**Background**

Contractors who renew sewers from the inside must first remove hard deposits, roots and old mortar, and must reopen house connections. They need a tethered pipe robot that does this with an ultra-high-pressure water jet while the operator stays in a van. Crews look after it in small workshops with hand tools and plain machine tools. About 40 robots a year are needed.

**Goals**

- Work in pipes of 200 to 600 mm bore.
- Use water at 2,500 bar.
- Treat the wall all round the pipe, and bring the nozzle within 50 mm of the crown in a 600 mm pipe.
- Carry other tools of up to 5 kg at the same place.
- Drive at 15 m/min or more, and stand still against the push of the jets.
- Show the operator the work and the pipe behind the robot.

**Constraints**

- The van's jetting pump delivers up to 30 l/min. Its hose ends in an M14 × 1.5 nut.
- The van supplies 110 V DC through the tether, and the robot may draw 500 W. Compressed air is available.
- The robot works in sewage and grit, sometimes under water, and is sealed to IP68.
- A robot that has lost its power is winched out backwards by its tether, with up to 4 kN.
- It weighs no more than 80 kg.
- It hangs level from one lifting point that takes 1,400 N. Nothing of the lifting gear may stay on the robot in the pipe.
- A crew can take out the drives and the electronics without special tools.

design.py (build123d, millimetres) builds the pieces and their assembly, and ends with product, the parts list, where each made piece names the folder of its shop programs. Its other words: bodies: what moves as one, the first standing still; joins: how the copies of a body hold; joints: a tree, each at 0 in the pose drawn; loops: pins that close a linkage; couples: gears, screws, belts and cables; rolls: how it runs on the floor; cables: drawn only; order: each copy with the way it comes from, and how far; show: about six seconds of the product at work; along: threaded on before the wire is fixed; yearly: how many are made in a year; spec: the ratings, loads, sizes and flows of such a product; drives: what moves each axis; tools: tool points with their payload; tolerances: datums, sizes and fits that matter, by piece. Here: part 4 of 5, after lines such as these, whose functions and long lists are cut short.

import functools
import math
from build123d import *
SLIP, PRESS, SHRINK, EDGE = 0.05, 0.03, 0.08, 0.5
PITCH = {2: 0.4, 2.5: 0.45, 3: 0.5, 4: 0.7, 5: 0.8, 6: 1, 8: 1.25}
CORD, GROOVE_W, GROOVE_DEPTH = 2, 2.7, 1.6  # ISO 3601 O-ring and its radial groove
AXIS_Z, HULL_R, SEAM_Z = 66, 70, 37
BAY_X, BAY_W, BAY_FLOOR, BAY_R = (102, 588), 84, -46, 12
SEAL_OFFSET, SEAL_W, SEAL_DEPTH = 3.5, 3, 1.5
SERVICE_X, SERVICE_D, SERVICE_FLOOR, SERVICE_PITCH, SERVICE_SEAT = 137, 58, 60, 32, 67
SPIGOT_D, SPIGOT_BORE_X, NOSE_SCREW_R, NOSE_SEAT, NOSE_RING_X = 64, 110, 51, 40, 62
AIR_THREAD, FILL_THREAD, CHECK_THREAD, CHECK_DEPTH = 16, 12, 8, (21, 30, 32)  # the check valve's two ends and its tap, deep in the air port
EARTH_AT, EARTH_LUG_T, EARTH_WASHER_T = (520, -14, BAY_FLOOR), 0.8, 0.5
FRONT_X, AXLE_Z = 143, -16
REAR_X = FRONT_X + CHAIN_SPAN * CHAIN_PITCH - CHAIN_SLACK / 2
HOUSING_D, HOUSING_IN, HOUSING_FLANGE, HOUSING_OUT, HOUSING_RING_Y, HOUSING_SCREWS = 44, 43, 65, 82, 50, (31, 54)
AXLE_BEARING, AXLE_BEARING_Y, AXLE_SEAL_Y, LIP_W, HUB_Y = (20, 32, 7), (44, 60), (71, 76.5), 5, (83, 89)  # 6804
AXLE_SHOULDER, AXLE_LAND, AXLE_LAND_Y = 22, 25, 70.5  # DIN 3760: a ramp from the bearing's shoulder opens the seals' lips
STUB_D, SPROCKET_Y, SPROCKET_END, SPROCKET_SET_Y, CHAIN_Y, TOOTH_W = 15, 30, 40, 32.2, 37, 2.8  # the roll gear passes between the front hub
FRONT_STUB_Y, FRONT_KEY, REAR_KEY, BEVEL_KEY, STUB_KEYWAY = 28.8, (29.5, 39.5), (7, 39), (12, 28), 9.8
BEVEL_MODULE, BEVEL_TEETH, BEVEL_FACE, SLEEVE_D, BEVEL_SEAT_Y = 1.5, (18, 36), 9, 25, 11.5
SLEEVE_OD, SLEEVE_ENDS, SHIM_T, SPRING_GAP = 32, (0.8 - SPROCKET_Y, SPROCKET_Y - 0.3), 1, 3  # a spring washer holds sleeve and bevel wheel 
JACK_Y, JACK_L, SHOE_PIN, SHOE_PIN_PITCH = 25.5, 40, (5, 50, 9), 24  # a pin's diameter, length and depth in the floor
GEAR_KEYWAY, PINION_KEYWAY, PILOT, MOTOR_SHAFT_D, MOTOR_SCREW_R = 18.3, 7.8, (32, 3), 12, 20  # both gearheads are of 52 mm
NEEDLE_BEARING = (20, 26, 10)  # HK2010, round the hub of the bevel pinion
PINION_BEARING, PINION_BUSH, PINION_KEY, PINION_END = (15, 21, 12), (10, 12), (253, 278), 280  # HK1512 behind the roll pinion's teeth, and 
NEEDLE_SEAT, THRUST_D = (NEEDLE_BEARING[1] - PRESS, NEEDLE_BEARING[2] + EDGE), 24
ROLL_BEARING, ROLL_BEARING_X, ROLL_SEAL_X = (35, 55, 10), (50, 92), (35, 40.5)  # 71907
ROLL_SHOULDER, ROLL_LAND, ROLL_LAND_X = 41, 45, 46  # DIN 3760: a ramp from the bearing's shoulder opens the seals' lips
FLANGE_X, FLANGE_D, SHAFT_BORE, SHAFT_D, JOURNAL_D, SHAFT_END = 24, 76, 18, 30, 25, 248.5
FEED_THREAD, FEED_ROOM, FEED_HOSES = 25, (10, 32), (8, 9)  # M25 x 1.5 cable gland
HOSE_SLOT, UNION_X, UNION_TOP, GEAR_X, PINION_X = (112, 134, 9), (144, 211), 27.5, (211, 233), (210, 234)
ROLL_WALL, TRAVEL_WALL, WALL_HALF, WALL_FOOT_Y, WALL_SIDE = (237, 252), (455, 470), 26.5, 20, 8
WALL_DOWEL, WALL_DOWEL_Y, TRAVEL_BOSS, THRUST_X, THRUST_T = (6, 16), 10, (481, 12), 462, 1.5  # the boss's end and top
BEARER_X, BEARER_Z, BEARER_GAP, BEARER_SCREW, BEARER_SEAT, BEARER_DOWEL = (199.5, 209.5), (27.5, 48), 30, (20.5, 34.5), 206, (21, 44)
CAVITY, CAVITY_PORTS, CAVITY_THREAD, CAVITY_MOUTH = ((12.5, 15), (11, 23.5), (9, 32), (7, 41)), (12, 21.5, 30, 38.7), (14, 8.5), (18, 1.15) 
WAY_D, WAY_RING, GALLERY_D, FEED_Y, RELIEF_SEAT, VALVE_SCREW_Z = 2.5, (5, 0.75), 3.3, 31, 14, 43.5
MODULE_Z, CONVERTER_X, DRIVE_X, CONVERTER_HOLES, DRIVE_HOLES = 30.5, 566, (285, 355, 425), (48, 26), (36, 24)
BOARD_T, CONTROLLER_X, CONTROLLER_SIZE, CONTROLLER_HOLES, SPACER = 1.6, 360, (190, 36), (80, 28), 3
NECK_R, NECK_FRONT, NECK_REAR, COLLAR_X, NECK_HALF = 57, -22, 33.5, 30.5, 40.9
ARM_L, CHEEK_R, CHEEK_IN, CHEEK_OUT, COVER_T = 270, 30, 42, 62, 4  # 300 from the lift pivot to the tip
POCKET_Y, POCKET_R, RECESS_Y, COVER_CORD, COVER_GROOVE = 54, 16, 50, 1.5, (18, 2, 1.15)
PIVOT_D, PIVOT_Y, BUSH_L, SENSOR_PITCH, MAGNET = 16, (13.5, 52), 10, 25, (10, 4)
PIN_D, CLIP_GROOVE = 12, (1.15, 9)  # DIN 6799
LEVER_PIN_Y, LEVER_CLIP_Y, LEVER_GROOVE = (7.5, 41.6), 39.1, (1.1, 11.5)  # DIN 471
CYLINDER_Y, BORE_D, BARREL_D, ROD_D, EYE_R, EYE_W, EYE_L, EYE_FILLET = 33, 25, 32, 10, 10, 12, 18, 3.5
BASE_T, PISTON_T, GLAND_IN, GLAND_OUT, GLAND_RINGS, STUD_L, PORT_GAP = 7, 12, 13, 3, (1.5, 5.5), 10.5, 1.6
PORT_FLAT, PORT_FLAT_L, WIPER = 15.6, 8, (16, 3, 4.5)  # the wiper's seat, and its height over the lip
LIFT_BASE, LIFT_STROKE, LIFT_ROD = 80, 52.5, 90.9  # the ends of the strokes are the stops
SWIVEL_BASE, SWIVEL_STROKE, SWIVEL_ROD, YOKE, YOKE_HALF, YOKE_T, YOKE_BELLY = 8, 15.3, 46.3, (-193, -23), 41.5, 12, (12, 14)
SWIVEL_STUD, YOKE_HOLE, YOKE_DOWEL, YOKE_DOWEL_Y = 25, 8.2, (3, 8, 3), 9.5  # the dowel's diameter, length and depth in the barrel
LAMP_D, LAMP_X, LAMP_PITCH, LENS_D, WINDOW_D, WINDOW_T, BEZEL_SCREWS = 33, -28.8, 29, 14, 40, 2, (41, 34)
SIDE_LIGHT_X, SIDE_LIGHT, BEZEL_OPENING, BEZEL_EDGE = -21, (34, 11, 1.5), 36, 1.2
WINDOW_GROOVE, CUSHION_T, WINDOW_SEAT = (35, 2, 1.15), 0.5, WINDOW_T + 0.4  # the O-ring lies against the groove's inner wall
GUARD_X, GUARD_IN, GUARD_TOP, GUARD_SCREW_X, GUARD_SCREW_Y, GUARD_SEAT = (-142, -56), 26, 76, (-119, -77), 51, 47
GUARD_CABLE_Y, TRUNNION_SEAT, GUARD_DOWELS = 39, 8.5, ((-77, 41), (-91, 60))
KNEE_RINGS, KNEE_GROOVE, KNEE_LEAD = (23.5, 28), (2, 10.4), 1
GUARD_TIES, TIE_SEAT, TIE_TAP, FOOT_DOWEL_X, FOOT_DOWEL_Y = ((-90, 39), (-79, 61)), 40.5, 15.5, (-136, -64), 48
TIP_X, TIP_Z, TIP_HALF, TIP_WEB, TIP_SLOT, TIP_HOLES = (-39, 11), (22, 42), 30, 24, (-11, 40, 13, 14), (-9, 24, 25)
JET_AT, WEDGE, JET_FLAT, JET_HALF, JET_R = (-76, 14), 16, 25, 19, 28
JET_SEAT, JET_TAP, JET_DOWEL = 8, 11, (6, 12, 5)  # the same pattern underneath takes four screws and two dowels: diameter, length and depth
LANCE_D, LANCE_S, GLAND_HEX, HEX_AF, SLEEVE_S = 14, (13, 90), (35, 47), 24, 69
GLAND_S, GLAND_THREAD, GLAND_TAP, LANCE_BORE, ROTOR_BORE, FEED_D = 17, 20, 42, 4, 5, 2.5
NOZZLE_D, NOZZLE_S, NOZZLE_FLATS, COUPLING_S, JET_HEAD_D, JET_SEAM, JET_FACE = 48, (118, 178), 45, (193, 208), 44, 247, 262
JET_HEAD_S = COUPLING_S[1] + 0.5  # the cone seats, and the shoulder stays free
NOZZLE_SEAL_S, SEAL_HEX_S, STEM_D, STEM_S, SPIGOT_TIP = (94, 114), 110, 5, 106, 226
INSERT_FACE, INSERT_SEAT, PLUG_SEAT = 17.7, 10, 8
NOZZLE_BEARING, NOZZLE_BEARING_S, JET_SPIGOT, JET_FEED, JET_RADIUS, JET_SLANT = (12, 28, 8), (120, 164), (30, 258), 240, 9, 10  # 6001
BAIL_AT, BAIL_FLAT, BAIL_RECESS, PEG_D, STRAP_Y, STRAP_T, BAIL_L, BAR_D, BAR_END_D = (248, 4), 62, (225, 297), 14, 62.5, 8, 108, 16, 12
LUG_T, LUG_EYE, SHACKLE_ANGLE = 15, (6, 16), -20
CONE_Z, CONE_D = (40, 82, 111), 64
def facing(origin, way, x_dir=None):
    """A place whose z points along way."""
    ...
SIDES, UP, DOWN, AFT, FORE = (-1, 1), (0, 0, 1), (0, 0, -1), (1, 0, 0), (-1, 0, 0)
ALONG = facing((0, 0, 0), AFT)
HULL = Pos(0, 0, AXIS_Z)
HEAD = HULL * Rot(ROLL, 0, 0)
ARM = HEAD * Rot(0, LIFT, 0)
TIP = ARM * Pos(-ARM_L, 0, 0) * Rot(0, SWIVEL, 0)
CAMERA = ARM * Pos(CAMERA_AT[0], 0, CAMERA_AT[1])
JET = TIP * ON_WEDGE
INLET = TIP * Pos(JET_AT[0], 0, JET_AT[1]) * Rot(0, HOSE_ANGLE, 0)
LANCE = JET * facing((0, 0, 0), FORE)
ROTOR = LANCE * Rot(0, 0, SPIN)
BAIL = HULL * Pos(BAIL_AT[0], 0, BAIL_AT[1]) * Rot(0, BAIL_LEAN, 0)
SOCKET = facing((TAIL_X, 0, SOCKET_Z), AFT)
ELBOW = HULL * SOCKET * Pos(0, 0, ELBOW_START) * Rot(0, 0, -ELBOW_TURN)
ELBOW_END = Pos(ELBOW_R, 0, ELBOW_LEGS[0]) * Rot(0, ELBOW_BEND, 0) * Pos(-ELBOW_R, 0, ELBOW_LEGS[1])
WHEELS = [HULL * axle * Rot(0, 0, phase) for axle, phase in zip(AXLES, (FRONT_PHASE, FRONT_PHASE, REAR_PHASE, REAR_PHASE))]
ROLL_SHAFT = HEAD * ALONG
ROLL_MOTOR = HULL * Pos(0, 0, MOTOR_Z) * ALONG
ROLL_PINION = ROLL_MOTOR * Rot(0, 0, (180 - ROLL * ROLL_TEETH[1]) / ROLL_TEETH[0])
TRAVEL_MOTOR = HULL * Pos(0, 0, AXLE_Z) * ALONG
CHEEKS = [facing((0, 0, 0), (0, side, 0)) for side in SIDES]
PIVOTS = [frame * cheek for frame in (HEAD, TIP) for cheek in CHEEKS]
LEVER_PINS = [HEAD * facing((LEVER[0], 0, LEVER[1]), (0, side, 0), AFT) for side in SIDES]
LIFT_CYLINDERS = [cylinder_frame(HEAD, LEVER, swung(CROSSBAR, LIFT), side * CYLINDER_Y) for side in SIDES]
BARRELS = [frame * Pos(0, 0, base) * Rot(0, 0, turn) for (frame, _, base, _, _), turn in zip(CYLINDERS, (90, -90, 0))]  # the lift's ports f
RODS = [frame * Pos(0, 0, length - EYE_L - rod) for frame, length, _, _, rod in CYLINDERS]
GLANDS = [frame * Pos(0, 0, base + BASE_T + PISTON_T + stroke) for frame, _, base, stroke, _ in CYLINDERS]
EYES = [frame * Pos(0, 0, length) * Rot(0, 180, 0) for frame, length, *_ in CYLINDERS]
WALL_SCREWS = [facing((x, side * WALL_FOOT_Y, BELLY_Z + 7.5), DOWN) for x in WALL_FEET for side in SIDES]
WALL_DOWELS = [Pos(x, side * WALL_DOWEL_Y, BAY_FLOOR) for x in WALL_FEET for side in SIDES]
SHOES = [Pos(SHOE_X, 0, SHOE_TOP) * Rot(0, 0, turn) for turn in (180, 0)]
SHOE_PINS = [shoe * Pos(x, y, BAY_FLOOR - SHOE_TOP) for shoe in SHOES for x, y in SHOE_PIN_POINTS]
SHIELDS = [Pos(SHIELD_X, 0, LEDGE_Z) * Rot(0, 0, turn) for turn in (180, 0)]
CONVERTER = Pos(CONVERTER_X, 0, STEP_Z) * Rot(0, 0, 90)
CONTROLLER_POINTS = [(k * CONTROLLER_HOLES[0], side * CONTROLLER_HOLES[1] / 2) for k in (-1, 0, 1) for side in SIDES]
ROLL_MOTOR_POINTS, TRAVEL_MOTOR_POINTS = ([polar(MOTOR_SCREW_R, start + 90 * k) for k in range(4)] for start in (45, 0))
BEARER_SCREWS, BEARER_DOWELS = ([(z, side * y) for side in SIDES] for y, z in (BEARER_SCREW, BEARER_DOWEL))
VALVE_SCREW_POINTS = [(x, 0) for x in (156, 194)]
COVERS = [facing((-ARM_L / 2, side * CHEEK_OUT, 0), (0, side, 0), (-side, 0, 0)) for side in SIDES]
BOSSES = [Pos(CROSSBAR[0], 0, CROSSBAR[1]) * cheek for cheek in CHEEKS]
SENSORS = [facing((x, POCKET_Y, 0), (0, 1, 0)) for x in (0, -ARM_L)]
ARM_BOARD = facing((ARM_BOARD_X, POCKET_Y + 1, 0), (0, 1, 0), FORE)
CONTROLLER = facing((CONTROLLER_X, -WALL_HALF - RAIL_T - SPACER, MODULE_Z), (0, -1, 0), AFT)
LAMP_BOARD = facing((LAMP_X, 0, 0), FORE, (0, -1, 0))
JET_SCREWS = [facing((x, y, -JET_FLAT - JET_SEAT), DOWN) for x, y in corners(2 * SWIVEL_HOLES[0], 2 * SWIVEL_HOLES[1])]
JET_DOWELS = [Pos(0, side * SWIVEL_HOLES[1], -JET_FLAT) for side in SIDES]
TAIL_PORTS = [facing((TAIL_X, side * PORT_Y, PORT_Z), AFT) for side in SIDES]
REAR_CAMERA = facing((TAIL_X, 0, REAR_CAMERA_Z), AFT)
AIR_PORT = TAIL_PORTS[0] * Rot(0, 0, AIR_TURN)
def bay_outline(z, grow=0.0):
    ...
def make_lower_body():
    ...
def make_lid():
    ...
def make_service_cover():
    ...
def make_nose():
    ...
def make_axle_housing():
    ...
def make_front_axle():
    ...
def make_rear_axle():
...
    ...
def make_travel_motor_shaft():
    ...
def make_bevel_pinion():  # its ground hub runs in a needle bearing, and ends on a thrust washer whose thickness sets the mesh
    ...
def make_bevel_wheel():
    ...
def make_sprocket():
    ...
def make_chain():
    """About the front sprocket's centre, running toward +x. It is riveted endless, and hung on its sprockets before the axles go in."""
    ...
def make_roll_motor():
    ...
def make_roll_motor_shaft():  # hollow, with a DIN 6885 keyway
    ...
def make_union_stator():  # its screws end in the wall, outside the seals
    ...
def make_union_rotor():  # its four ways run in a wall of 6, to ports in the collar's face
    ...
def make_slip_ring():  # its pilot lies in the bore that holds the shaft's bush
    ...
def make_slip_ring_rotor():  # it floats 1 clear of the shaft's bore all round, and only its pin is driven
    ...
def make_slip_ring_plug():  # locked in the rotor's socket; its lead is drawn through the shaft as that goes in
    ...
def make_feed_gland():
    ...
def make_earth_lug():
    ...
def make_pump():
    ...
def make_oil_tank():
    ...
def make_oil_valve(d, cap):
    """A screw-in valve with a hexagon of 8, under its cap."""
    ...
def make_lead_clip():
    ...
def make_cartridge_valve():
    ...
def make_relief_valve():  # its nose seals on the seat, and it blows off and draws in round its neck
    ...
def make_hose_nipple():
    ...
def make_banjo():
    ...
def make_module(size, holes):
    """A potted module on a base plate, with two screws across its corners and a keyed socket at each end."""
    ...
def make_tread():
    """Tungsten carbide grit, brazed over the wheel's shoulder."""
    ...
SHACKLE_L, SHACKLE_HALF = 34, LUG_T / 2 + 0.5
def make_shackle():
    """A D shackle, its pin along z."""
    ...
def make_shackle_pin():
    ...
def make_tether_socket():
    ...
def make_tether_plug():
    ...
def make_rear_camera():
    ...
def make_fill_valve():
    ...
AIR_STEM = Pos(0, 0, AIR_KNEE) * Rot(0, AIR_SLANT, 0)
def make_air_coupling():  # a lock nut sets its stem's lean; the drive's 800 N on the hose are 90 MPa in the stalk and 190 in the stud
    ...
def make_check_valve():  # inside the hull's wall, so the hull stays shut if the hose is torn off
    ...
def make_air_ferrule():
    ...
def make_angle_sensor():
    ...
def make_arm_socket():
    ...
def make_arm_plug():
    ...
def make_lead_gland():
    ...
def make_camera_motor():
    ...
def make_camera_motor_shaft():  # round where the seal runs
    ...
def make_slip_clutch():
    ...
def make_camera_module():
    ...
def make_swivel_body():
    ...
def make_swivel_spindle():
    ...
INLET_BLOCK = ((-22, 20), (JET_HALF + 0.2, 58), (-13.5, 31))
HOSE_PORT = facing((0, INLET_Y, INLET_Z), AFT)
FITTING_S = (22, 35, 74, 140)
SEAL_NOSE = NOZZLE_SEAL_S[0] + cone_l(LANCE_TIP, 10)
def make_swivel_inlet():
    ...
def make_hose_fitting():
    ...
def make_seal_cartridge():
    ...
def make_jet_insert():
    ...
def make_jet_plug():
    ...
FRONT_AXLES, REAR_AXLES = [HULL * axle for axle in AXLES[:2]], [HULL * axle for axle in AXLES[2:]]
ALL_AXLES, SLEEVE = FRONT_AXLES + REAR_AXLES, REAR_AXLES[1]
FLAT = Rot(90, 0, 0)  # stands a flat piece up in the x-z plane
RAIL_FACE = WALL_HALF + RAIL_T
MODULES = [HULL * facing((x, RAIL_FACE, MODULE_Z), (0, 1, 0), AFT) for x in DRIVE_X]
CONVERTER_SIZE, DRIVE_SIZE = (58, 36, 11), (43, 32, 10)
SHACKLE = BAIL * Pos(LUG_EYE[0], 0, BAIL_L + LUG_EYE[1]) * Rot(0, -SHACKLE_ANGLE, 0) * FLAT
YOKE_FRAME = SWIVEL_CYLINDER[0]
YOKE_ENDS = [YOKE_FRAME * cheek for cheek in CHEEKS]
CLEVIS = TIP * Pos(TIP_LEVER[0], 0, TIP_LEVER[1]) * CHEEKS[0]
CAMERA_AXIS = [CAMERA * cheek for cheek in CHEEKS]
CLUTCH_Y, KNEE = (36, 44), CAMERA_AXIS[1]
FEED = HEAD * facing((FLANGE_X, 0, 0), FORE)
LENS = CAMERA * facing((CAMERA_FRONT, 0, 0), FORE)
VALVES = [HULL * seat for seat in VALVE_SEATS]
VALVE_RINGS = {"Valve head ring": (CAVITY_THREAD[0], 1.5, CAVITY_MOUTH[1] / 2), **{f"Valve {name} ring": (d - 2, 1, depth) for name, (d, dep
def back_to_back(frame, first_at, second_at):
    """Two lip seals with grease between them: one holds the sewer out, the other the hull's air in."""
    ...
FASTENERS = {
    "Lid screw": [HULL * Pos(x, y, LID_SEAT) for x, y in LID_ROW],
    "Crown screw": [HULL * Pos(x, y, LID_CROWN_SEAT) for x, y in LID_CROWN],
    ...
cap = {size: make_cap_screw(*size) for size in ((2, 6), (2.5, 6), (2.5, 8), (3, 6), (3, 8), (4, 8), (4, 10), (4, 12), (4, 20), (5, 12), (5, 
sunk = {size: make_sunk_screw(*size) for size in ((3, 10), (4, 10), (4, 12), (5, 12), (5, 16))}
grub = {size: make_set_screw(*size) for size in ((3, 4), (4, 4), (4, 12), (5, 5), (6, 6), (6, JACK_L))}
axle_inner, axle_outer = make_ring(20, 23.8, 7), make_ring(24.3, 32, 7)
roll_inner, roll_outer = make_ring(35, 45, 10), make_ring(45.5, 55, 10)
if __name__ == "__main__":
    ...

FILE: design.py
    lever_pin, lever_clip, way_ring, plug_screw = make_lever_pin(), make_circlip(LEVER_GROOVE[1], 15, 1, 2), make_o_ring(3, 1), make_jet_plug()
    housing, front_axle, rear_axle, wheel, tread = make_axle_housing(), make_front_axle(), make_rear_axle(), make_wheel(), make_tread()
    sprocket, chain, drive, cover, boss, pivot_pin = make_sprocket(), make_chain(), make_module(DRIVE_SIZE, DRIVE_HOLES), make_cheek_cover(), make_crossbar_boss(), make_pivot_pin()
    lift_cylinder, lift_piston, gland, eye, strap = make_lift_cylinder(), make_lift_piston(), make_cylinder_gland(), make_rod_eye(), make_bail_strap()
    axle_seal, axle_clip, housing_ring = make_lip_seal(AXLE_LAND, AXLE_BEARING[1], LIP_W), make_circlip(19, 23, 1.2, 3), make_o_ring(40, CORD)
    front_key, rear_key, roll_seal = make_key(STUB_D, 5, 5, 3, FRONT_KEY), make_key(STUB_D, 5, 5, 3, REAR_KEY), make_lip_seal(ROLL_LAND, ROLL_BEARING[1], LIP_W)
    piston_ring, rod_ring, banjo, nipple, valve = make_o_ring(21, CORD), make_o_ring(10, CORD), make_banjo(), make_hose_nipple(), make_cartridge_valve()
    pivot_bush, thrust_washer, eye_bush, yoke_bush, trunnion_bush = make_ring(16, 18, BUSH_L), make_ring(16.2, 26, 1), make_ring(12, 14, 12), make_ring(8.05, 10, 8), make_flanged_bush(16, 18, 8, 24)
    bonded_seal, spacer, washer, magnet = make_ring(6.2, 10, 1), make_ring(3.2, 6, SPACER), make_ring(2.7, 6, 1), make_ring(0, *MAGNET)
    sensor, side_light, insert, yoke_pin, guard_dowel = make_angle_sensor(), make_side_light(), make_jet_insert(), make_dowel(8, 20), make_dowel(4, 12)
    shoe, shoe_pin, wall_dowel, bearer_dowel, wall_diamond = make_chain_shoe(), make_dowel(*SHOE_PIN[:2]), make_dowel(*WALL_DOWEL), make_dowel(4, 8), make_diamond_pin(*WALL_DOWEL, WALL_DOWEL[1] / 2)
    chain_guard, lead_clip, union_screw, knee_ring = make_chain_guard(), make_lead_clip(), make_dog_screw(5, 12), make_o_ring(10, 1.5)
    wiper, relief_valve, arm_socket, arm_plug = make_wiper(), make_relief_valve(), make_arm_socket(), make_arm_plug()
    valve_rings = [[place * Pos(0, 0, -depth) * make_o_ring(bore, cord) for place in VALVES] for bore, cord, depth in VALVE_RINGS.values()]
    assembly = Compound(children=[
        HULL * make_lower_body(),  # Lower body-1
        HULL * make_lid(),  # Lid-1
        HULL * make_cord_seal(bay_outline(SEAM_Z - SEAL_DEPTH / 2, SEAL_OFFSET), CORD),  # Lid seal-1
        HULL * Pos(SERVICE_X, 0, 0) * make_service_cover(),  # Service cover-1
        HULL * Pos(SERVICE_X, 0, SERVICE_FLOOR - SEAL_DEPTH / 2) * make_o_ring(29, CORD),  # Service O-ring-1
        HULL * ALONG * make_nose(),  # Nose-1
        HULL * ALONG * Pos(0, 0, NOSE_RING_X + GROOVE_W / 2) * make_o_ring(60, CORD),  # Nose O-ring-1
        *[axle * housing for axle in ALL_AXLES],  # Axle housing

        *[axle * Pos(0, 0, HOUSING_RING_Y + GROOVE_W / 2) * housing_ring for axle in ALL_AXLES],  # Housing O-ring
        *[axle * Pos(0, 0, y) * axle_outer for axle in ALL_AXLES for y in AXLE_BEARING_Y],  # Axle bearing outer ring
        *[axle * Pos(0, 0, y) * axle_inner for axle in ALL_AXLES for y in AXLE_BEARING_Y],  # Axle bearing inner ring
        *[place * axle_seal for axle in ALL_AXLES for place in back_to_back(axle, *AXLE_SEAL_Y)],  # Axle seal
        *[axle * Pos(0, 0, AXLE_BEARING_Y[0] - 1.25) * axle_clip for axle in ALL_AXLES],  # Axle circlip
        *[axle * front_axle for axle in FRONT_AXLES],  # Front axle
        *[axle * rear_axle for axle in REAR_AXLES],  # Rear axle
        *[axle * front_key for axle in FRONT_AXLES],  # Front key
        *[axle * rear_key for axle in REAR_AXLES],  # Rear key
        *[axle * sprocket for axle in ALL_AXLES],  # Sprocket
        *[HULL * Pos(FRONT_X, side * CHAIN_Y, AXLE_Z) * FLAT * chain for side in SIDES],  # Chain
        *[HULL * place * shoe for place in SHOES],  # Chain shoe
        *[HULL * place * Pos(0, 0, -SHOE_PIN[2]) * shoe_pin for place in SHOE_PINS],  # Shoe pin
        *[HULL * place * chain_guard for place in SHIELDS],  # Chain guard
        SLEEVE * make_axle_sleeve(),  # Axle sleeve-1
        SLEEVE * Rot(0, 0, 180) * make_key(SLEEVE_D, 5, 5, 3, BEVEL_KEY),  # Bevel key-1
        SLEEVE * make_bevel_wheel(),  # Bevel wheel-1
        SLEEVE * Pos(0, 0, SPROCKET_Y - SHIM_T) * make_ring(SLEEVE_D, 35, SHIM_T),  # Bevel shim-1
        SLEEVE * Pos(0, 0, -SPROCKET_Y) * make_spring_washer(SLEEVE_D + 0.4, SLEEVE_OD, 0.5, SPRING_GAP + 0.5),  # Sleeve spring-1
        HULL * facing((REAR_X, 0, AXLE_Z), FORE) * make_bevel_pinion(),  # Bevel pinion-1
        TRAVEL_MOTOR * make_key(MOTOR_SHAFT_D, 4, 4, 2.5, TRAVEL_KEY),  # Travel key-1
        TRAVEL_MOTOR * Pos(0, 0, THRUST_X) * make_ring(MOTOR_SHAFT_D + 0.5, THRUST_D, THRUST_T),  # Bevel washer-1
        TRAVEL_MOTOR * Pos(0, 0, TRAVEL_BOSS[0] - NEEDLE_SEAT[1]) * make_ring(*NEEDLE_BEARING),  # Pinion bearing-1
        *[place * wheel for place in WHEELS],  # Wheel
        *[place * tread for place in WHEELS],  # Tread
        HULL * ALONG * make_travel_bulkhead(),  # Travel bulkhead-1
        HULL * ALONG * make_roll_bulkhead(),  # Roll bulkhead-1
        *[HULL * place * Pos(0, 0, -WALL_DOWEL[1] / 2) * wall_dowel for place in WALL_DOWELS[::2]],  # Bulkhead dowel
        *[HULL * place * facing((0, 0, WALL_DOWEL[1] / 2), DOWN) * wall_diamond for place in WALL_DOWELS[1::2]],  # Bulkhead diamond pin
        *[HULL * screw * bonded_seal for screw in WALL_SCREWS],  # Bonded seal
        HULL * Pos(EARTH_AT) * Rot(0, 0, 90) * make_earth_lug(),  # Earth lug-1
        HULL * Pos(EARTH_AT) * Pos(0, 0, EARTH_LUG_T) * make_toothed_washer(4.3, 8, EARTH_WASHER_T),  # Earth lock washer-1
        HULL * Pos(0, -WALL_HALF, 0) * FLAT * make_controller_rail(),  # Controller rail-1
        HULL * Pos(0, RAIL_FACE, 0) * FLAT * make_drive_rail(),  # Drive rail-1
        HULL * CONTROLLER * make_controller_board(),  # Controller board-1
        *[HULL * CONTROLLER * Pos(x, y, -SPACER) * spacer for x, y in CONTROLLER_POINTS],  # Spacer
        HULL * CONVERTER * make_module(CONVERTER_SIZE, CONVERTER_HOLES),  # Converter-1
        *[place * drive for place in MODULES],  # Motor drive
        TRAVEL_MOTOR * make_travel_motor(),  # Travel motor-1
        TRAVEL_MOTOR * make_travel_motor_shaft(),  # Travel motor shaft-1
        ROLL_MOTOR * make_roll_motor(),  # Roll motor-1
        ROLL_PINION * make_roll_motor_shaft(),  # Roll motor shaft-1
        ROLL_PINION * make_key(PINION_BEARING[0], 5, 5, 3, PINION_KEY),  # Pinion key-1
        ROLL_PINION * make_roll_pinion(),  # Roll pinion-1
        ROLL_MOTOR * Pos(0, 0, ROLL_WALL[0]) * make_ring(*PINION_BEARING),  # Roll pinion bearing-1
        HULL * ALONG * make_pinion_bearer(),  # Pinion bearer-1
        ROLL_MOTOR * Pos(0, 0, BEARER_X[0]) * make_ring(*PINION_BUSH, BEARER_X[1] - BEARER_X[0]),  # Bearer bush-1
        *[HULL * ALONG * Pos(x, y, ROLL_WALL[0] - 4) * bearer_dowel for x, y in BEARER_DOWELS],  # Bearer dowel
        ROLL_MOTOR * make_pump(),  # Pump-1
        ROLL_MOTOR * make_oil_tank(),  # Oil tank-1
        HULL * make_valve_block(),  # Valve block-1
        *[place * valve for place in VALVES],  # Cartridge valve
        *valve_rings[0],  # Valve head ring
        *valve_rings[1],  # Valve outer ring
        *valve_rings[2],  # Valve middle ring
        *valve_rings[3],  # Valve inner ring
        *[HULL * place * Pos(0, 0, -WAY_RING[1] / 2) * way_ring for place in VALVE_WAYS],  # Port O-ring
        *[HULL * place * lead_clip for place in LEAD_CLIPS],  # Lead clip
        HULL * ALONG * make_union_stator(),  # Union stator-1
        ROLL_SHAFT * make_union_rotor(),  # Union rotor-1
        HULL * ALONG * make_slip_ring(),  # Slip ring-1
        ROLL_SHAFT * make_slip_ring_rotor(),  # Slip ring rotor-1
        ROLL_SHAFT * make_slip_ring_plug(),  # Slip ring plug-1
        HULL * ALONG * Pos(0, 0, ROLL_WALL[0]) * make_ring(JOURNAL_D, JOURNAL_D + 3, 12),  # Roll bush-1
        *[HULL * ALONG * Pos(0, 0, x) * roll_outer for x in ROLL_BEARING_X],  # Roll bearing outer ring
        *[ROLL_SHAFT * Pos(0, 0, x) * roll_inner for x in ROLL_BEARING_X],  # Roll bearing inner ring
        *[place * roll_seal for place in back_to_back(HULL * ALONG, *ROLL_SEAL_X)],  # Roll seal
        ROLL_SHAFT * make_roll_shaft(),  # Roll shaft-1
        FEED * make_feed_gland(),  # Feed gland-1
        ROLL_SHAFT * Pos(0, 0, BAY_X[0]) * make_locknut(),  # Locknut-1
        ROLL_SHAFT * make_key(SHAFT_D, 8, 7, 4, ROLL_KEY),  # Roll key-1
        ROLL_SHAFT * make_roll_gear(),  # Roll gear-1
        ROLL_SHAFT * Pos(0, 0, GEAR_X[1] + SLIP) * make_circlip(28.6, 36, 1.5, 5),  # Roll circlip-1
        HEAD * make_neck(),  # Neck-1
        ROLL_SHAFT * NECK_DOWEL * make_dowel(8, 16),  # Neck dowel-1
        *[place * lever_pin for place in LEVER_PINS],  # Lever pin
        *[place * Pos(0, 0, LEVER_CLIP_Y + SLIP) * lever_clip for place in LEVER_PINS],  # Lever clip
        *[pivot * pivot_pin for pivot in PIVOTS],  # Pivot pin
        *[pivot * Pos(0, 0, NECK_HALF) * thrust_washer for pivot in PIVOTS],  # Thrust washer
        *[pivot * Pos(0, 0, CHEEK_IN) * pivot_bush for pivot in PIVOTS],  # Pivot bush
        *[pivot * Pos(0, 0, PIVOT_Y[1] - MAGNET[1]) * magnet for pivot in PIVOTS[1::2]],  # Sensor magnet
        ARM * make_near_cheek(),  # Near cheek-1
        ARM * make_far_cheek(),  # Far cheek-1
        *[ARM * place * cover for place in COVERS],  # Cheek cover
        ARM * make_cord_seal(arm_outline(CHEEK_OUT - COVER_GROOVE[2] / 2, COVER_GROOVE[0]), COVER_CORD),  # Cover seal-1
        *[place * arm_plug for place in FASTENERS["Arm socket"]],  # Arm plug
        *[ARM * place * Pos(0, 0, POCKET_Y) * bonded_seal for place in BOSSES],  # Crossbar seal
        ARM * BOSSES[1] * make_crossbar(),  # Crossbar-1
        *[ARM * place * boss for place in BOSSES],  # Crossbar boss
        *[ARM * place * sensor for place in SENSORS],  # Angle sensor
        ARM * ARM_BOARD * make_arm_board(),  # Arm board-1
        *[ARM * tap * washer for tap in ARM_BOARD_TAPS],  # Board washer
        *[place * lift_cylinder for place in BARRELS[:2]],  # Lift cylinder
        *[place * lift_piston for place in RODS[:2]],  # Lift piston
        BARRELS[2] * make_swivel_cylinder(),  # Swivel cylinder-1
        RODS[2] * make_swivel_piston(),  # Swivel piston-1
        *[place * gland for place in GLANDS],  # Cylinder gland
        *[place * Pos(0, 0, PISTON_T / 2) * piston_ring for place in RODS],  # Piston seal
        *[place * Pos(0, 0, GLAND_RINGS[0] + GROOVE_W / 2) * piston_ring for place in GLANDS],  # Gland O-ring
        *[place * Pos(0, 0, GLAND_RINGS[1] + GROOVE_W / 2) * rod_ring for place in GLANDS],  # Rod seal
        *[place * Pos(0, 0, GLAND_IN + GLAND_OUT - WIPER[1]) * wiper for place in GLANDS],  # Rod wiper
        *[place * eye for place in EYES],  # Rod eye
        *[place * FLAT * Pos(0, 0, -EYE_W / 2) * eye_bush for place in (*EYES, *[frame for frame, _ in LIFT_CYLINDERS])],  # Eye bush
        YOKE_FRAME * make_yoke(),  # Yoke-1
        BARRELS[2] * SWIVEL_DOWEL * Pos(0, 0, -YOKE_DOWEL[2]) * make_dowel(*YOKE_DOWEL[:2]),  # Yoke dowel-1
        *[end * Pos(0, 0, YOKE_HALF - 13) * yoke_pin for end in YOKE_ENDS],  # Yoke pin
        *[end * Pos(0, 0, CHEEK_IN) * yoke_bush for end in YOKE_ENDS],  # Yoke bush
        CLEVIS * make_clevis_pin(),  # Clevis pin-1
        CLEVIS * Pos(0, 0, TIP_WEB + 0.1) * make_circlip(CLIP_GROOVE[1], 18.5, 1.1, 7.6),  # Clevis clip-1
        ARM * make_near_guard(),  # Near guard-1
        ARM * make_far_guard(),  # Far guard-1
        ARM * make_guard_bridge(),  # Guard bridge-1
        *[ARM * facing((x, side * (GUARD_IN - 6), z), (0, side, 0)) * guard_dowel for side in SIDES for x, z in GUARD_DOWELS],  # Guard dowel
        *[ARM * Pos(x, side * FOOT_DOWEL_Y, CHEEK_R - 6) * guard_dowel for side in SIDES for x in FOOT_DOWEL_X],  # Foot dowel
        *[axis * Pos(0, 0, GUARD_IN) * trunnion_bush for axis in CAMERA_AXIS],  # Trunnion bush
        CAMERA_AXIS[0] * Pos(0, 0, CLUTCH_Y[0]) * make_slip_clutch(),  # Slip clutch-1
        CAMERA * make_camera_housing(),  # Camera housing-1
        CAMERA_AXIS[1] * make_camera_motor(),  # Camera motor-1
        CAMERA_AXIS[0] * Pos(0, 0, -CAMERA_MOTOR_Y[0] - 7.9) * make_camera_motor_shaft(),  # Camera motor shaft-1
        CAMERA_AXIS[0] * Pos(0, 0, TRUNNION_Y - CAMERA_SEAL[1]) * make_ring(2.8, *CAMERA_SEAL),  # Camera shaft seal-1
        KNEE * make_camera_elbow(),  # Camera elbow-1
        *[KNEE * Pos(0, 0, y) * knee_ring for y in KNEE_RINGS],  # Camera elbow O-ring
        CAMERA * LAMP_BOARD * make_lamp_board(),  # Lamp board-1
        CAMERA * LAMP_BOARD * make_camera_module(),  # Camera module-1
        LENS * Pos(0, 0, -WINDOW_GROOVE[2] / 2) * make_o_ring(WINDOW_GROOVE[0], 1.5),  # Window O-ring-1
        LENS * make_ring(0, WINDOW_D, WINDOW_T),  # Window-1
        LENS * Pos(0, 0, WINDOW_T) * make_ring(BEZEL_OPENING, WINDOW_D, CUSHION_T),  # Window gasket-1
        CAMERA * make_camera_bezel(),  # Camera bezel-1
        *[CAMERA * place * side_light for place in SIDE_LIGHTS],  # Side light
        TIP * make_tip_block(),  # Tip block-1
        ARM * make_stop_bar(),  # Stop bar-1
        TIP * make_tool_bracket(),  # Tool bracket-1
        JET * JET_DOWELS[0] * Pos(0, 0, JET_DOWEL[2] - JET_DOWEL[1]) * make_dowel(*JET_DOWEL[:2]),  # Swivel dowel-1
        JET * JET_DOWELS[1] * Pos(0, 0, JET_DOWEL[2] - JET_DOWEL[1]) * make_diamond_pin(*JET_DOWEL),  # Swivel diamond pin-1
        JET * make_swivel_body(),  # Swivel body-1
        INLET * CHEEKS[0] * make_swivel_spindle(),  # Swivel spindle-1
        INLET * make_swivel_inlet(),  # Swivel inlet-1
        INLET * HOSE_PORT * make_hose_fitting(),  # Hose fitting-1
        LANCE * make_gland_nut(),  # Gland nut-1
        LANCE * make_lance(),  # Lance-1
        LANCE * make_inlet_sleeve(),  # Inlet sleeve-1
        LANCE * make_seal_cartridge(),  # Nozzle seal-1
        LANCE * make_nozzle_housing(),  # Nozzle housing-1
        LANCE * make_brake_sleeve(),  # Brake sleeve-1
        LANCE * Pos(0, 0, NOZZLE_BEARING_S[0]) * make_ring(17.7, 28, 8),  # Nozzle bearing outer ring-1
        ROTOR * Pos(0, 0, NOZZLE_BEARING_S[0]) * make_ring(12, 17.1, 8),  # Nozzle bearing inner ring-1
        LANCE * Pos(0, 0, NOZZLE_BEARING_S[1]) * make_ring(22, 32, 10),  # Thrust bearing outer ring-1
        ROTOR * Pos(0, 0, NOZZLE_BEARING_S[1]) * make_ring(12, 21.5, 10),  # Thrust bearing inner ring-1
        ROTOR * make_nozzle_shaft(),  # Nozzle shaft-1
        ROTOR * Pos(0, 0, NOZZLE_S[0] + 18) * make_ring(16.05, 31, 24),  # Brake magnet-1
        ROTOR * Rot(0, 0, 20) * make_coupling(),  # Coupling-1
        ROTOR * make_jet_head(),  # Jet head-1
        ROTOR * make_jet_cap(),  # Jet cap-1
        *[BAIL * Pos(0, y, 0) * FLAT * strap for y in (-STRAP_Y, STRAP_Y + STRAP_T)],  # Bail strap
        BAIL * Pos(0, 0, BAIL_L) * FLAT * make_bail_bar(),  # Bail bar-1
        BAIL * Pos(0, LUG_T / 2, BAIL_L) * FLAT * make_bail_lug(),  # Bail lug-1
        SHACKLE * make_shackle(),  # Shackle-1
        SHACKLE * make_shackle_pin(),  # Shackle pin-1
        HULL * SOCKET * make_tether_socket(),  # Tether socket-1
        HULL * SOCKET * make_tether_plug(),  # Tether plug-1
        HULL * SOCKET * make_tether_cone(),  # Tether cone-1
        ELBOW * make_guard_sleeve(),  # Guard sleeve-1
        ELBOW * make_tether_elbow(),  # Tether elbow-1
        ELBOW * ELBOW_END * make_elbow_tip(),  # Elbow tip-1
        ELBOW * ELBOW_END * Pos(0, 0, -12) * make_ring(11.6, 14.4, 24),  # Tether grommet-1
        HULL * REAR_CAMERA * make_rear_camera(),  # Rear camera-1
        HULL * TAIL_PORTS[1] * make_fill_valve(),  # Fill valve-1
        HULL * AIR_PORT * make_air_coupling(),  # Air coupling-1
        HULL * AIR_PORT * AIR_STEM * make_air_ferrule(),  # Air ferrule-1
        *[place * cap[5, 12] for place in FASTENERS["Lid screw"]],  # Lid screw
        *[place * cap[5, 25] for place in FASTENERS["Crown screw"]],  # Crown screw
        *[place * sunk[4, 12] for place in FASTENERS["Service screw"]],  # Service screw
        *[place * cap[5, 25] for place in FASTENERS["Nose screw"]],  # Nose screw
        *[place * cap[4, 12] for place in FASTENERS["Housing screw"]],  # Housing screw
        *[place * sunk[5, 12] for place in FASTENERS["Wheel screw"]],  # Wheel screw
        *[place * grub[3, 4] for place in FASTENERS["Sprocket screw"]],  # Sprocket screw
        *[place * grub[6, JACK_L] for place in FASTENERS["Shoe screw"]],  # Shoe screw
        *[place * cap[3, 6] for place in FASTENERS["Chain guard screw"]],  # Chain guard screw
        *[place * cap[3, 6] for place in FASTENERS["Lead clip screw"]],  # Lead clip screw
        *[place * cap[6, 20] for place in FASTENERS["Bulkhead screw"]],  # Bulkhead screw
        *[place * cap[4, 8] for place in FASTENERS["Earth screw"]],  # Earth screw
        *[place * cap[4, 10] for place in FASTENERS["Rail screw"]],  # Rail screw
        *[place * cap[3, 6] for place in FASTENERS["Module screw"]],  # Module screw
        *[place * cap[3, 8] for place in FASTENERS["Converter screw"]],  # Converter screw
        *[place * cap[3, 8] for place in FASTENERS["Controller screw"]],  # Controller screw
        *[place * cap[5, 16] for place in FASTENERS["Travel motor screw"]],  # Travel motor screw
        *[place * cap[5, 50] for place in FASTENERS["Pump screw"]],  # Pump screw
        *[place * cap[5, 16] for place in FASTENERS["Roll motor screw"]],  # Roll motor screw
        *[place * cap[3, 8] for place in FASTENERS["Slip ring screw"]],  # Slip ring screw
        *[place * cap[5, 40] for place in FASTENERS["Bearer screw"]],  # Bearer screw
        *[place * union_screw for place in FASTENERS["Union screw"]],  # Union screw
        *[place * cap[4, 20] for place in FASTENERS["Valve block screw"]],  # Valve block screw
        *[place * grub[4, 4] for place in FASTENERS["Gallery plug"]],  # Gallery plug
        *[place * grub[5, 5] for place in FASTENERS["Pressure plug"]],  # Pressure plug
        *[place * cap[8, 20] for place in FASTENERS["Neck screw"]],  # Neck screw
        *[place * sunk[4, 10] for place in FASTENERS["Cover screw"]],  # Cover screw
        *[place * sunk[3, 10] for place in FASTENERS["Boss screw"]],  # Boss screw
        *[place * cap[6, 16] for place in FASTENERS["Crossbar screw"]],  # Crossbar screw
        *[place * cap[2.5, 8] for place in FASTENERS["Sensor screw"]],  # Sensor screw
        *[place * cap[2.5, 6] for place in FASTENERS["Arm board screw"]],  # Arm board screw
        *[place * cap[5, 25] for place in FASTENERS["Guard screw"]],  # Guard screw

        *[place * cap[6, 80] for place in FASTENERS["Guard tie"]],  # Guard tie
        *[place * cap[6, 16] for place in FASTENERS["Stop bar screw"]],  # Stop bar screw
        *[place * cap[2.5, 8] for place in FASTENERS["Bezel screw"]],  # Bezel screw
        *[place * cap[2, 6] for place in FASTENERS["Lamp screw"]],  # Lamp screw
        *[place * grub[4, 12] for place in FASTENERS["Camera motor screw"]],  # Camera motor screw
        *[place * sunk[5, 16] for place in FASTENERS["Bracket screw"]],  # Bracket screw
        *[place * cap[6, 16] for place in FASTENERS["Swivel screw"]],  # Swivel screw
        *[place * grub[6, 6] for place in FASTENERS["Jet cap screw"]],  # Jet cap screw
        *[place * make_dog_screw(6, 16) for place in FASTENERS["Cone screw"]],  # Cone screw
        *[place * insert for place in FASTENERS["Jet insert"]],  # Jet insert
        *[place * plug_screw for place in FASTENERS["Jet plug"]],  # Jet plug
        *[place * arm_socket for place in FASTENERS["Arm socket"]],  # Arm socket
        *[place * relief_valve for place in FASTENERS["Relief valve"]],  # Relief valve
        *[place * make_oil_valve(6, 8) for place in FASTENERS["Oil filler"]],  # Oil filler
        *[place * make_oil_valve(5, 5) for place in FASTENERS["Bleed valve"]],  # Bleed valve
        *[place * make_check_valve() for place in FASTENERS["Check valve"]],  # Check valve
        *[place * make_nut(8, 13, 6.8) for place in FASTENERS["Yoke nut"]],  # Yoke nut
        *[place * make_lead_gland() for place in FASTENERS["Camera gland"]],  # Camera gland
        *[place * nipple for place in FASTENERS["Hose nipple"]],  # Hose nipple
        *[place * banjo for place in FASTENERS["Banjo"]],  # Banjo
    ])


# ================================================================ product
def copies(name, *numbers):
    return [f"{name}-{k}" for k in numbers]


def first(name, count):
    return copies(name, *range(1, count + 1))


def one(*names):
    return [f"{name}-1" for name in names]


def at(frame, *point):
    return [round(v, 3) for v in (frame * Pos(point or (0, 0, 0))).position]


def way(frame, *direction):
    return [round(v, 6) for v in ((frame * Pos(direction or UP)).position - frame.position).normalized()]


def thread(male, d, pitch, start, end):
    """A thread between two points, or two heights on the piece's z axis."""
    start, end = ([0, 0, p] if isinstance(p, (int, float)) else list(p) for p in (start, end))
    return {"male": male, "d": d, "pitch": pitch, "from": start, "to": end}


def taps(d, depth, *places, pitch=None):
    return [thread(False, d, pitch or PITCH[d], at(place), at(place, 0, 0, -depth)) for place in places]


def made(folder, material, finish, *threads):
    return {"folder": folder, "material": material, "finish": finish, **({"threads": list(threads)} if threads else {})}


def bought(name, finish, material, grams=None, *threads):
    return {"bought": name, "finish": finish, "material": material, **({"grams": grams} if grams else {}), **({"threads": list(threads)} if threads else {})}


V2A, SHAFT_STEEL, ALLOY, GEAR_STEEL = "stainless steel 304", "stainless steel 420", "aluminium 6061-T6", "case-hardening steel 16MnCr5"
BRIGHT, PALE, BLUE, BLACK, NBR = "stainless steel", "#c9ccd2 anodised aluminium", "#1d3fae anodised aluminium", "black plastic", "rubber NBR"
TRAVEL_UNIT = "brushless servo motor 24 V 200 W, planetary 52 mm 26:1 for 15 Nm, with encoder"
ROLL_UNIT = "brushless servo motor 24 V 80 W, heavy-duty planetary 52 mm 230:1 for 45 Nm with hollow shaft 15, encoder and holding brake"
CAMERA_UNIT = "gear motor 12 mm, 12 V 1 W, planetary 1000:1, with encoder"
UNION_UNIT, SLIP_RING_UNIT = "rotary union, 4 ways, 100 bar, bore 30", "capsule slip ring, 12 ways 2 A, with absolute encoder and a socket in its rotor"
SWIVEL_UNIT, SHACKLE_UNIT = "right-angle hose swivel 3000 bar", "D shackle, pin 8 mm, stainless"
GLAND_END = GLAND_IN - 1.5


def barrel_thread(stroke):
    end = BASE_T + PISTON_T + stroke + GLAND_IN
    return thread(False, 27, 1, end, end - 6)


PIECES = {
    "Lower body": made("lower_body", V2A, BRIGHT),
    "Lid": made("lid", V2A, BRIGHT),
    "Service cover": made("service_cover", ALLOY, BLUE),
    "Nose": made("nose", V2A, BRIGHT),
    "Axle housing": made("axle_housing", V2A, BRIGHT),
    "Front axle": made("front_axle", SHAFT_STEEL, BRIGHT),
    "Rear axle": made("rear_axle", SHAFT_STEEL, BRIGHT),
    "Axle sleeve": made("axle_sleeve", "steel C45", "steel"),
    "Wheel": made("wheel", V2A, BRIGHT),
    "Chain shoe": made("chain_shoe", "acetal (POM)", "white plastic"),
    "Chain guard": made("chain_guard", V2A, BRIGHT),
    "Travel bulkhead": made("travel_bulkhead", "steel C45", "blackened steel"),
    "Roll bulkhead": made("roll_bulkhead", "steel C45", "blackened steel"),
    "Pinion bearer": made("pinion_bearer", "steel C45", "blackened steel"),
    "Controller rail": made("controller_rail", "aluminium 5052-H32", "aluminium"),
    "Drive rail": made("drive_rail", "aluminium 5052-H32", "aluminium"),
    "Valve block": made("valve_block", ALLOY, "aluminium"),
    "Controller board": made("controller_board", "FR4", "green plastic"),
    "Arm board": made("arm_board", "FR4", "green plastic"),
    "Lamp board": made("lamp_board", "FR4", "white plastic"),
    "Roll shaft": made("roll_shaft", SHAFT_STEEL, BRIGHT),
    "Roll gear": made("roll_gear", GEAR_STEEL, "steel"),
    "Roll pinion": made("roll_pinion", GEAR_STEEL, "steel"),
    "Neck": made("neck", V2A, BRIGHT),
    "Pivot pin": made("pivot_pin", SHAFT_STEEL, BRIGHT),
    "Lever pin": made("lever_pin", SHAFT_STEEL, BRIGHT),
    "Near cheek": made("near_cheek", ALLOY, PALE),
    "Far cheek": made("far_cheek", ALLOY, PALE),
    "Cheek cover": made("cheek_cover", ALLOY, PALE),
    "Crossbar": made("crossbar", SHAFT_STEEL, BRIGHT),
    "Crossbar boss": made("crossbar_boss", V2A, BRIGHT),
    "Lift cylinder": made("lift_cylinder", SHAFT_STEEL, BRIGHT, barrel_thread(LIFT_STROKE)),
    "Swivel cylinder": made("swivel_cylinder", SHAFT_STEEL, BRIGHT, thread(True, 8, 1.25, -SWIVEL_STUD, 3 - 2 * SWIVEL_BASE), barrel_thread(SWIVEL_STROKE)),
    "Lift piston": made("lift_piston", SHAFT_STEEL, BRIGHT, thread(True, 8, 1.25, LIFT_ROD + STUD_L, LIFT_ROD + 2)),
    "Swivel piston": made("swivel_piston", SHAFT_STEEL, BRIGHT, thread(True, 8, 1.25, SWIVEL_ROD + STUD_L, SWIVEL_ROD + 2)),
    "Cylinder gland": made("cylinder_gland", "phosphor bronze", "bronze", thread(True, 27, 1, 7, GLAND_END)),
    "Rod eye": made("rod_eye", V2A, BRIGHT, thread(False, 8, 1.25, EYE_L, PIN_D / 2 + 1)),
    "Yoke": made("yoke", SHAFT_STEEL, BRIGHT),
    "Clevis pin": made("clevis_pin", SHAFT_STEEL, BRIGHT),
    "Near guard": made("near_guard", ALLOY, PALE),
    "Far guard": made("far_guard", ALLOY, PALE),
    "Guard bridge": made("guard_bridge", ALLOY, PALE),
    "Camera housing": made("camera_housing", ALLOY, PALE),
    "Camera elbow": made("camera_elbow", V2A, BRIGHT),
    "Camera bezel": made("camera_bezel", ALLOY, PALE),
    "Side light": made("side_light", "acrylic", "#2f8f9d plastic"),
    "Tip block": made("tip_block", V2A, BRIGHT),
    "Stop bar": made("stop_bar", ALLOY, PALE),
    "Tool bracket": made("tool_bracket", "aluminium 7075-T6", "#15171f anodised aluminium"),
    "Gland nut": made("gland_nut", SHAFT_STEEL, BRIGHT, thread(False, LANCE_D, 1, GLAND_S, GLAND_TAP)),
    "Lance": made("lance", SHAFT_STEEL, BRIGHT, thread(True, LANCE_D, 1, LANCE_S[0] + LANCE_CONE, GLAND_TAP), thread(True, LANCE_D, 1, LANCE_S[1] - LANCE_CONE, SLEEVE_S)),
    "Inlet sleeve": made("inlet_sleeve", SHAFT_STEEL, BRIGHT, thread(False, LANCE_D, 1, SLEEVE_S, SLEEVE_TAPS[0]), thread(True, 40, 1, NOZZLE_S[0] + 10, NOZZLE_S[0] + 2.5)),
    "Nozzle housing": made("nozzle_housing", ALLOY, "#7a1470 anodised aluminium", thread(False, 40, 1, NOZZLE_S[0], NOZZLE_S[0] + 11)),
    "Brake sleeve": made("brake_sleeve", "copper", "copper"),
    "Nozzle shaft": made("nozzle_shaft", SHAFT_STEEL, BRIGHT, thread(True, 12, 1, SHAFT_NOSE + 1, COUPLING_S[0])),
    "Coupling": made("coupling", SHAFT_STEEL, BRIGHT, thread(False, 12, 1, COUPLING_S[0], COUPLING_TAP), thread(True, 16, 1.5, SPIGOT_END, COUPLING_S[1] + 2.5)),
    "Jet head": made("jet_head", SHAFT_STEEL, BRIGHT, thread(False, 16, 1.5, JET_HEAD_S, HEAD_TAP)),
    "Jet cap": made("jet_cap", V2A, BRIGHT),
    "Bail strap": made("bail_strap", V2A, BRIGHT),
    "Bail bar": made("bail_bar", V2A, BRIGHT),
    "Bail lug": made("bail_lug", V2A, BRIGHT),
    "Tether cone": made("tether_cone", V2A, BRIGHT),
    "Guard sleeve": made("guard_sleeve", V2A, BRIGHT),
    "Elbow tip": made("elbow_tip", V2A, BRIGHT),
    "Tether elbow": {**bought("close-wound spring guard 25 x 2 x 185, stainless", BRIGHT, "stainless spring steel 301", 165), "flexible": True},
    "Lid seal": bought("O-ring cord 2 mm NBR, spliced", "black rubber", NBR),
    "Cover seal": bought("O-ring cord 1.5 mm NBR, spliced", "black rubber", NBR),
    "Camera gland": bought("cable gland M6x1 with O-ring, for 2 to 3.2 mm, IP68", BRIGHT, V2A, None, thread(True, 6, 1, -4.5, 0)),
    "Camera elbow O-ring": bought("ORING 10x1.5", "black rubber", NBR),
    "Camera shaft seal": bought("shaft seal 3x8x2 NBR", "black rubber", NBR),
    "Feed gland": bought("cable gland M25x1.5 with O-ring and slit insert 5 x 4, IP68", BRIGHT, V2A, 35, thread(True, FEED_THREAD, 1.5, -8, 0)),
    "Port O-ring": bought("ORING 3x1", "black rubber", NBR),
    "Service O-ring": bought("ORING 29x2", "black rubber", NBR),
    "Nose O-ring": bought("ORING 60x2", "black rubber", NBR),
    "Housing O-ring": bought("ORING 40x2", "black rubber", NBR),
    "Piston seal": bought("ORING 21x2", "black rubber", NBR),
    "Gland O-ring": bought("ORING 21x2", "black rubber", NBR),
    "Rod seal": bought("ORING 10x2", "black rubber", NBR),
    "Window O-ring": bought("ORING 35x1.5", "black rubber", NBR),
    "Window gasket": bought("flat gasket 36x40x0.5 NBR", "black rubber", NBR),
    "Rod wiper": bought("metal-cased rod wiper 10x16x3/4.5 NBR", "black rubber", NBR),
    **{name: bought(f"ORING {bore}x{cord}", "black rubber", NBR) for name, (bore, cord, _) in VALVE_RINGS.items()},
    "Axle seal": bought("shaft seal 25x32x5 NBR", "black rubber", NBR),
    "Roll seal": bought("shaft seal 45x55x5 NBR", "black rubber", NBR),
    "Nozzle seal": bought("rotary seal cartridge M12x1 for a 5 mm stem, 3000 bar", BRIGHT, SHAFT_STEEL, None, thread(True, 12, 1, SEAL_NOSE, SEAL_HEX_S)),
    **{name: bought("bonded seal washer M6", "steel", V2A) for name in ("Bonded seal", "Crossbar seal")},
    **{f"Axle bearing {ring} ring": {"bought": "BEARING 6804"} for ring in ("inner", "outer")},
    **{f"Nozzle bearing {ring} ring": bought("BEARING 6001", BRIGHT, SHAFT_STEEL) for ring in ("inner", "outer")},
    **{f"Thrust bearing {ring} ring": bought("angular contact ball bearing 7201 B, 12x32x10, stainless, sealed", BRIGHT, SHAFT_STEEL, 18) for ring in ("inner", "outer")},
    **{f"Roll bearing {ring} ring": bought("angular contact ball bearing 71907, 35x55x10", "steel", "bearing steel 100Cr6", 38) for ring in ("inner", "outer")},
    "Roll bush": bought("wrapped plain bush 25x28x12", "bronze", "phosphor bronze"),
    "Bearer bush": bought("wrapped plain bush 10x12x10", "bronze", "phosphor bronze"),
    "Pinion bearing": bought("drawn cup needle bearing HK2010, 20x26x10", "steel", "bearing steel 100Cr6", 12),
    "Roll pinion bearing": bought("drawn cup needle bearing HK1512, 15x21x12", "steel", "bearing steel 100Cr6", 11),
    "Pivot bush": bought("wrapped plain bush 16x18x10", "bronze", "phosphor bronze"),
    "Eye bush": bought("wrapped plain bush 12x14x12", "bronze", "phosphor bronze"),
    "Yoke bush": bought("wrapped plain bush 8x10x8", "bronze", "phosphor bronze"),
    "Trunnion bush": bought("flanged plastic plain bush 16x18x9", "grey plastic", "acetal (POM)"),
    "Thrust washer": bought("thrust washer 16x26x1", "bronze", "phosphor bronze"),
    "Bevel washer": bought("thrust washer 12x24x1.5", "bronze", "phosphor bronze"),
    "Bevel shim": bought("shim rings DIN 988 25x35, stacked to about 1", "steel", "spring steel"),
    "Sleeve spring": {**bought("curved spring washer 25x32x0.5", "blackened steel", "spring steel"), "flexible": True},
    "Axle circlip": {**bought("circlip DIN 471 20x1.2", "blackened steel", "spring steel"), "flexible": True},
    "Roll circlip": {**bought("circlip DIN 471 30x1.5", "blackened steel", "spring steel"), "flexible": True},
    "Lever clip": {**bought("circlip DIN 471 12x1, stainless", BRIGHT, "stainless spring steel 301"), "flexible": True},
    "Clevis clip": bought("DIN6799 9", BRIGHT, "stainless spring steel 301"),
    **{f"{name} key": bought(f"parallel key DIN 6885 A {size}", "steel", "steel C45") for name, size in (("Front", "5x5x10"), ("Rear", "5x5x32"), ("Bevel", "5x5x16"), ("Travel", "4x4x20"), ("Pinion", "5x5x25"), ("Roll", "8x7x20"))},
    "Locknut": bought("locknut KM7 M35x1.5, self-locking", "steel", "steel C45", None, thread(False, 35, 1.5, 0, 8)),
    "Sprocket": bought("sprocket 05B-1, 16 teeth, bore 15 with keyway", "blackened steel", "steel C45", None, *taps(3, 6.2, SPROCKET_SET_SCREW * Pos(0, 0, 2.5))),
    "Chain": bought("roller chain 05B-1, 108 links, riveted endless", "steel", "steel C45", 160),
    "Bevel wheel": bought("bevel gear, module 1.5, 36 teeth, hardened", "steel", GEAR_STEEL),
    "Bevel pinion": bought("bevel pinion, module 1.5, 18 teeth, hardened", "steel", GEAR_STEEL),
    "Tread": bought("tungsten carbide grit 1.5 mm in braze", "#4a403c paint", "tungsten carbide", 50),
    "Travel motor": bought(TRAVEL_UNIT, BLACK, "steel", 1700, *taps(5, 10, *[Pos(x, y, TRAVEL_WALL[0]) for x, y in TRAVEL_MOTOR_POINTS])),
    "Travel motor shaft": bought(TRAVEL_UNIT, "steel", "steel", 60),
    "Roll motor": bought(ROLL_UNIT, BLACK, "steel", 1500, *taps(5, 10, *[facing((x, y, ROLL_WALL[1]), DOWN) for x, y in ROLL_MOTOR_POINTS])),
    "Roll motor shaft": bought(ROLL_UNIT, "steel", "steel", 75),
    "Camera motor": bought(CAMERA_UNIT, "steel", "steel", 20),
    "Camera motor shaft": bought(CAMERA_UNIT, "steel", "steel"),
    "Slip clutch": bought("miniature slip clutch 0.4 Nm, bore 3 with a flat", "brass", "brass C360"),
    "Pump": bought("hydraulic micro power pack 24 V 100 W, 80 bar, 0.5 l/min, with relief valve and filter", BLACK, "steel", 900,
                   *taps(6, 7, OIL_FILLER), thread(False, 10, 1, TRAVEL_WALL[1], TRAVEL_WALL[1] + 10)),
    "Oil tank": bought("bladder oil reservoir 40 ml, M10x1", "aluminium", ALLOY, 90, thread(True, 10, 1, TRAVEL_WALL[1] + 8, TRAVEL_WALL[1])),
    "Oil filler": bought("filling coupling M6 with check valve, seal and cap", "brass", "brass C360", None, thread(True, 6, 1, -5, 0)),
    "Bleed valve": bought("bleed valve M5 with seal and cap", "brass", "brass C360", None, thread(True, 5, 0.8, -5, 0)),
    "Cartridge valve": bought("4/3 poppet cartridge valve M14x1.5, 24 V 8 W, 100 bar", BLACK, "steel", 110, thread(True, 14, 1.5, 1 - CAVITY_THREAD[1], 0)),
    "Relief valve": bought("screw-in shock and suction valve M6: relief at 95 bar, make-up check at 0.2 bar", BRIGHT, SHAFT_STEEL, None, thread(True, 6, 1, -8, -EDGE)),
    "Hose nipple": bought("hose nipple M5 with seal, 100 bar", "brass", "brass C360", None, thread(True, 5, 0.8, -5, 0)),
    "Banjo": bought("banjo fitting M3 with seals, 200 bar", BRIGHT, V2A, None, thread(True, 3, 0.5, -3, 0)),
    "Union stator": bought(UNION_UNIT, "steel", "steel", 430, *taps(4, 4.6, *[facing((UNION_TOP, y, x), AFT) for x, y in VALVE_SCREW_POINTS])),
    "Union rotor": bought(UNION_UNIT, "steel", "steel", 400, *taps(5, 11, *[dog * Pos(0, 0, 11) for dog in UNION_DOGS]), *taps(5, 6, *UNION_PORTS)),
    "Slip ring": bought(SLIP_RING_UNIT, BLACK, "PC", 35),
    "Slip ring rotor": bought(SLIP_RING_UNIT, BLACK, "PC", 10, thread(False, 10, 0.75, SLIP_RING_SOCKET_X, SLIP_RING_SOCKET_X + 5)),
    "Slip ring plug": bought("keyed plug with locking ring M10x0.75, 12 poles 2 A", BLACK, "PBT-GF30", 5, thread(True, 10, 0.75, SLIP_RING_SOCKET_X + 4, SLIP_RING_SOCKET_X)),
    "Arm socket": bought("panel socket M8x1 with O-ring and wires, 8 poles 1.5 A, IP68", "nickel", "brass C360", 5, thread(True, 8, 1, -6, 0), thread(True, 8, 1, 9, 3)),
    "Arm plug": bought("moulded plug M8x1, 8 poles 1.5 A, keyed, IP68", BLACK, "PBT-GF30", 5, thread(False, 8, 1, 3, 9)),
    "Converter": bought("isolated DC converter 110 V to 24 V 500 W, quarter brick, with fuse", BLACK, ALLOY, 80),
    "Motor drive": bought("brushless servo drive 24 V 10 A, 30 A peak, CAN", BLACK, ALLOY, 30),
    "Angle sensor": bought("magnetic angle sensor 5 V, potted", BLACK, "PBT-GF30", 6),
    "Sensor magnet": bought("diametric magnet 6x2.5 in a plastic carrier 10x4", BLACK, "PBT-GF30", 1),
    "Earth lug": bought("ring terminal M4, 2.5 mm2", "tin", "copper"),
    "Earth lock washer": bought("toothed lock washer DIN 6797 A 4.3", BRIGHT, "stainless spring steel 301"),
    "Brake magnet": bought("multipole magnet ring 31x16x24", "nickel", "NdFeB", 100),
    "Camera module": bought("colour camera module 12 V 1.5 W with motor focus", BLACK, "PC", 18),
    "Window": bought("sapphire window 40x2", "clear", "glass"),
    "Rear camera": bought("rear-view camera with LEDs, 24 V 2 W, M16x1.5, IP68", BRIGHT, V2A, 55, thread(True, 16, 1.5, -13, 0)),
    "Tether socket": bought("bulkhead socket, 8 poles 10 A and coax, M24x1.5, IP68", BRIGHT, V2A, 480, thread(True, 24, 1.5, -14, 0), thread(True, 42, 1.5, 55, CONE_Z[0])),
    "Tether plug": bought("tether plug, 8 poles 10 A and coax, keyed, with cord grip for 4 kN", BLACK, "PBT-GF30", 60),
    "Tether grommet": bought("cable grommet 12x14x24", "black rubber", NBR),
    "Fill valve": bought("tank valve M12x1.5 with O-ring", "brass", "brass C360", None, thread(True, FILL_THREAD, 1.5, -10, 0)),
    "Air coupling": bought("angled air coupling M16x1.5 with lock nut and O-ring, stainless", "#10201e paint", V2A, None, thread(True, AIR_THREAD, 1.5, -10, 0)),
    "Check valve": bought("screw-in check valve M8x1, 0.1 bar, stainless", BRIGHT, V2A, None, thread(True, CHECK_THREAD, 1, CHECK_DEPTH[0] - CHECK_DEPTH[1], 0)),
    "Air ferrule": bought("hose stem with crimped ferrule DN6", BRIGHT, V2A),
    "Swivel body": bought(SWIVEL_UNIT, BRIGHT, V2A, None, *taps(6, JET_TAP, *[screw * Pos(0, 0, -JET_SEAT) for screw in JET_SCREWS]), thread(False, GLAND_THREAD, 1.5, (1 - JET_R, 0, 0), (1 - GLAND_S, 0, 0))),
    "Swivel spindle": bought(SWIVEL_UNIT, BRIGHT, V2A, None, thread(True, 22, 1.5, -INLET_BLOCK[1][0] - 12, -INLET_BLOCK[1][0])),
    "Swivel inlet": bought(SWIVEL_UNIT, "#4b4146 paint", V2A, None, thread(True, 14, 1.5, at(HOSE_PORT, 0, 0, FITTING_S[1] - 4), at(HOSE_PORT, 0, 0, INLET_BLOCK[0][1])),
                           *taps(22, 12, facing((0, INLET_BLOCK[1][0], 0), (0, -1, 0)), pitch=1.5)),
    "Hose fitting": bought("hose fitting M14x1.5 with crimped ferrule, DN5, 2800 bar", BRIGHT, V2A, None, thread(False, 14, 1.5, FITTING_S[0], FITTING_S[1] - 4)),
    "Jet insert": bought("sapphire jet insert M6, 0.7 mm", BRIGHT, V2A, None, thread(True, 6, 1, 3 * PITCH[6] - INSERT_SEAT, 0)),
    "Jet plug": bought("cone plug M4, 3000 bar", BRIGHT, SHAFT_STEEL, None, thread(True, 4, 0.7, 3 * PITCH[4] - PLUG_SEAT, -1)),
    "Shackle": bought(SHACKLE_UNIT, BRIGHT, V2A, None, thread(False, 8, 1.25, -SHACKLE_HALF, -SHACKLE_HALF - 7)),
    "Shackle pin": bought(SHACKLE_UNIT, BRIGHT, V2A, None, thread(True, 8, 1.25, -SHACKLE_HALF - 7, -SHACKLE_HALF)),
    "Lead clip": bought("cable clamp 6.4 for M3", "white plastic", "PA6"),
    "Spacer": bought("spacer 3.2x6x3", "white plastic", "PA6"),
    "Board washer": bought("spacer 2.7x6x1", "white plastic", "PA6"),
    **{name: bought(f"ISO2338 {size}", BRIGHT, V2A) for name, size in (("Neck dowel", "8x16"), ("Guard dowel", "4x12"), ("Foot dowel", "4x12"), ("Bulkhead dowel", "6x16"), ("Bearer dowel", "4x8"), ("Shoe pin", "5x50"),
                                                                      ("Yoke dowel", "3x8"), ("Swivel dowel", "6x12"))},
    **{f"{name} diamond pin": bought(f"diamond dowel pin {size}, shank p6, hardened and ground", BRIGHT, SHAFT_STEEL) for name, size in (("Bulkhead", "6x16"), ("Swivel", "6x12"))},
    "Yoke pin": bought("hardened dowel ISO 8734 8x20, stainless", BRIGHT, SHAFT_STEEL),
    "Lid screw": bought("ISO4762 M5x12", BRIGHT, V2A),
    "Crown screw": bought("ISO4762 M5x25", BRIGHT, V2A),
    "Service screw": bought("ISO10642 M4x12", BRIGHT, V2A),
    "Nose screw": bought("ISO4762 M5x25", BRIGHT, V2A),
    "Housing screw": bought("ISO4762 M4x12", BRIGHT, V2A),
    "Wheel screw": bought("ISO10642 M5x12", BRIGHT, V2A),
    "Sprocket screw": bought("ISO4026 M3x4", BRIGHT, V2A),
    "Chain guard screw": bought("ISO4762 M3x6", BRIGHT, V2A),
    "Lead clip screw": bought("ISO4762 M3x6", BRIGHT, V2A),
    "Yoke nut": bought("ISO4032 M8", BRIGHT, V2A),
    "Shoe screw": bought("ISO4026 M6x40", BRIGHT, V2A),
    "Bulkhead screw": bought("ISO4762 M6x20", BRIGHT, V2A),
    "Earth screw": bought("ISO4762 M4x8", BRIGHT, V2A),
    "Rail screw": bought("ISO4762 M4x10", BRIGHT, V2A),
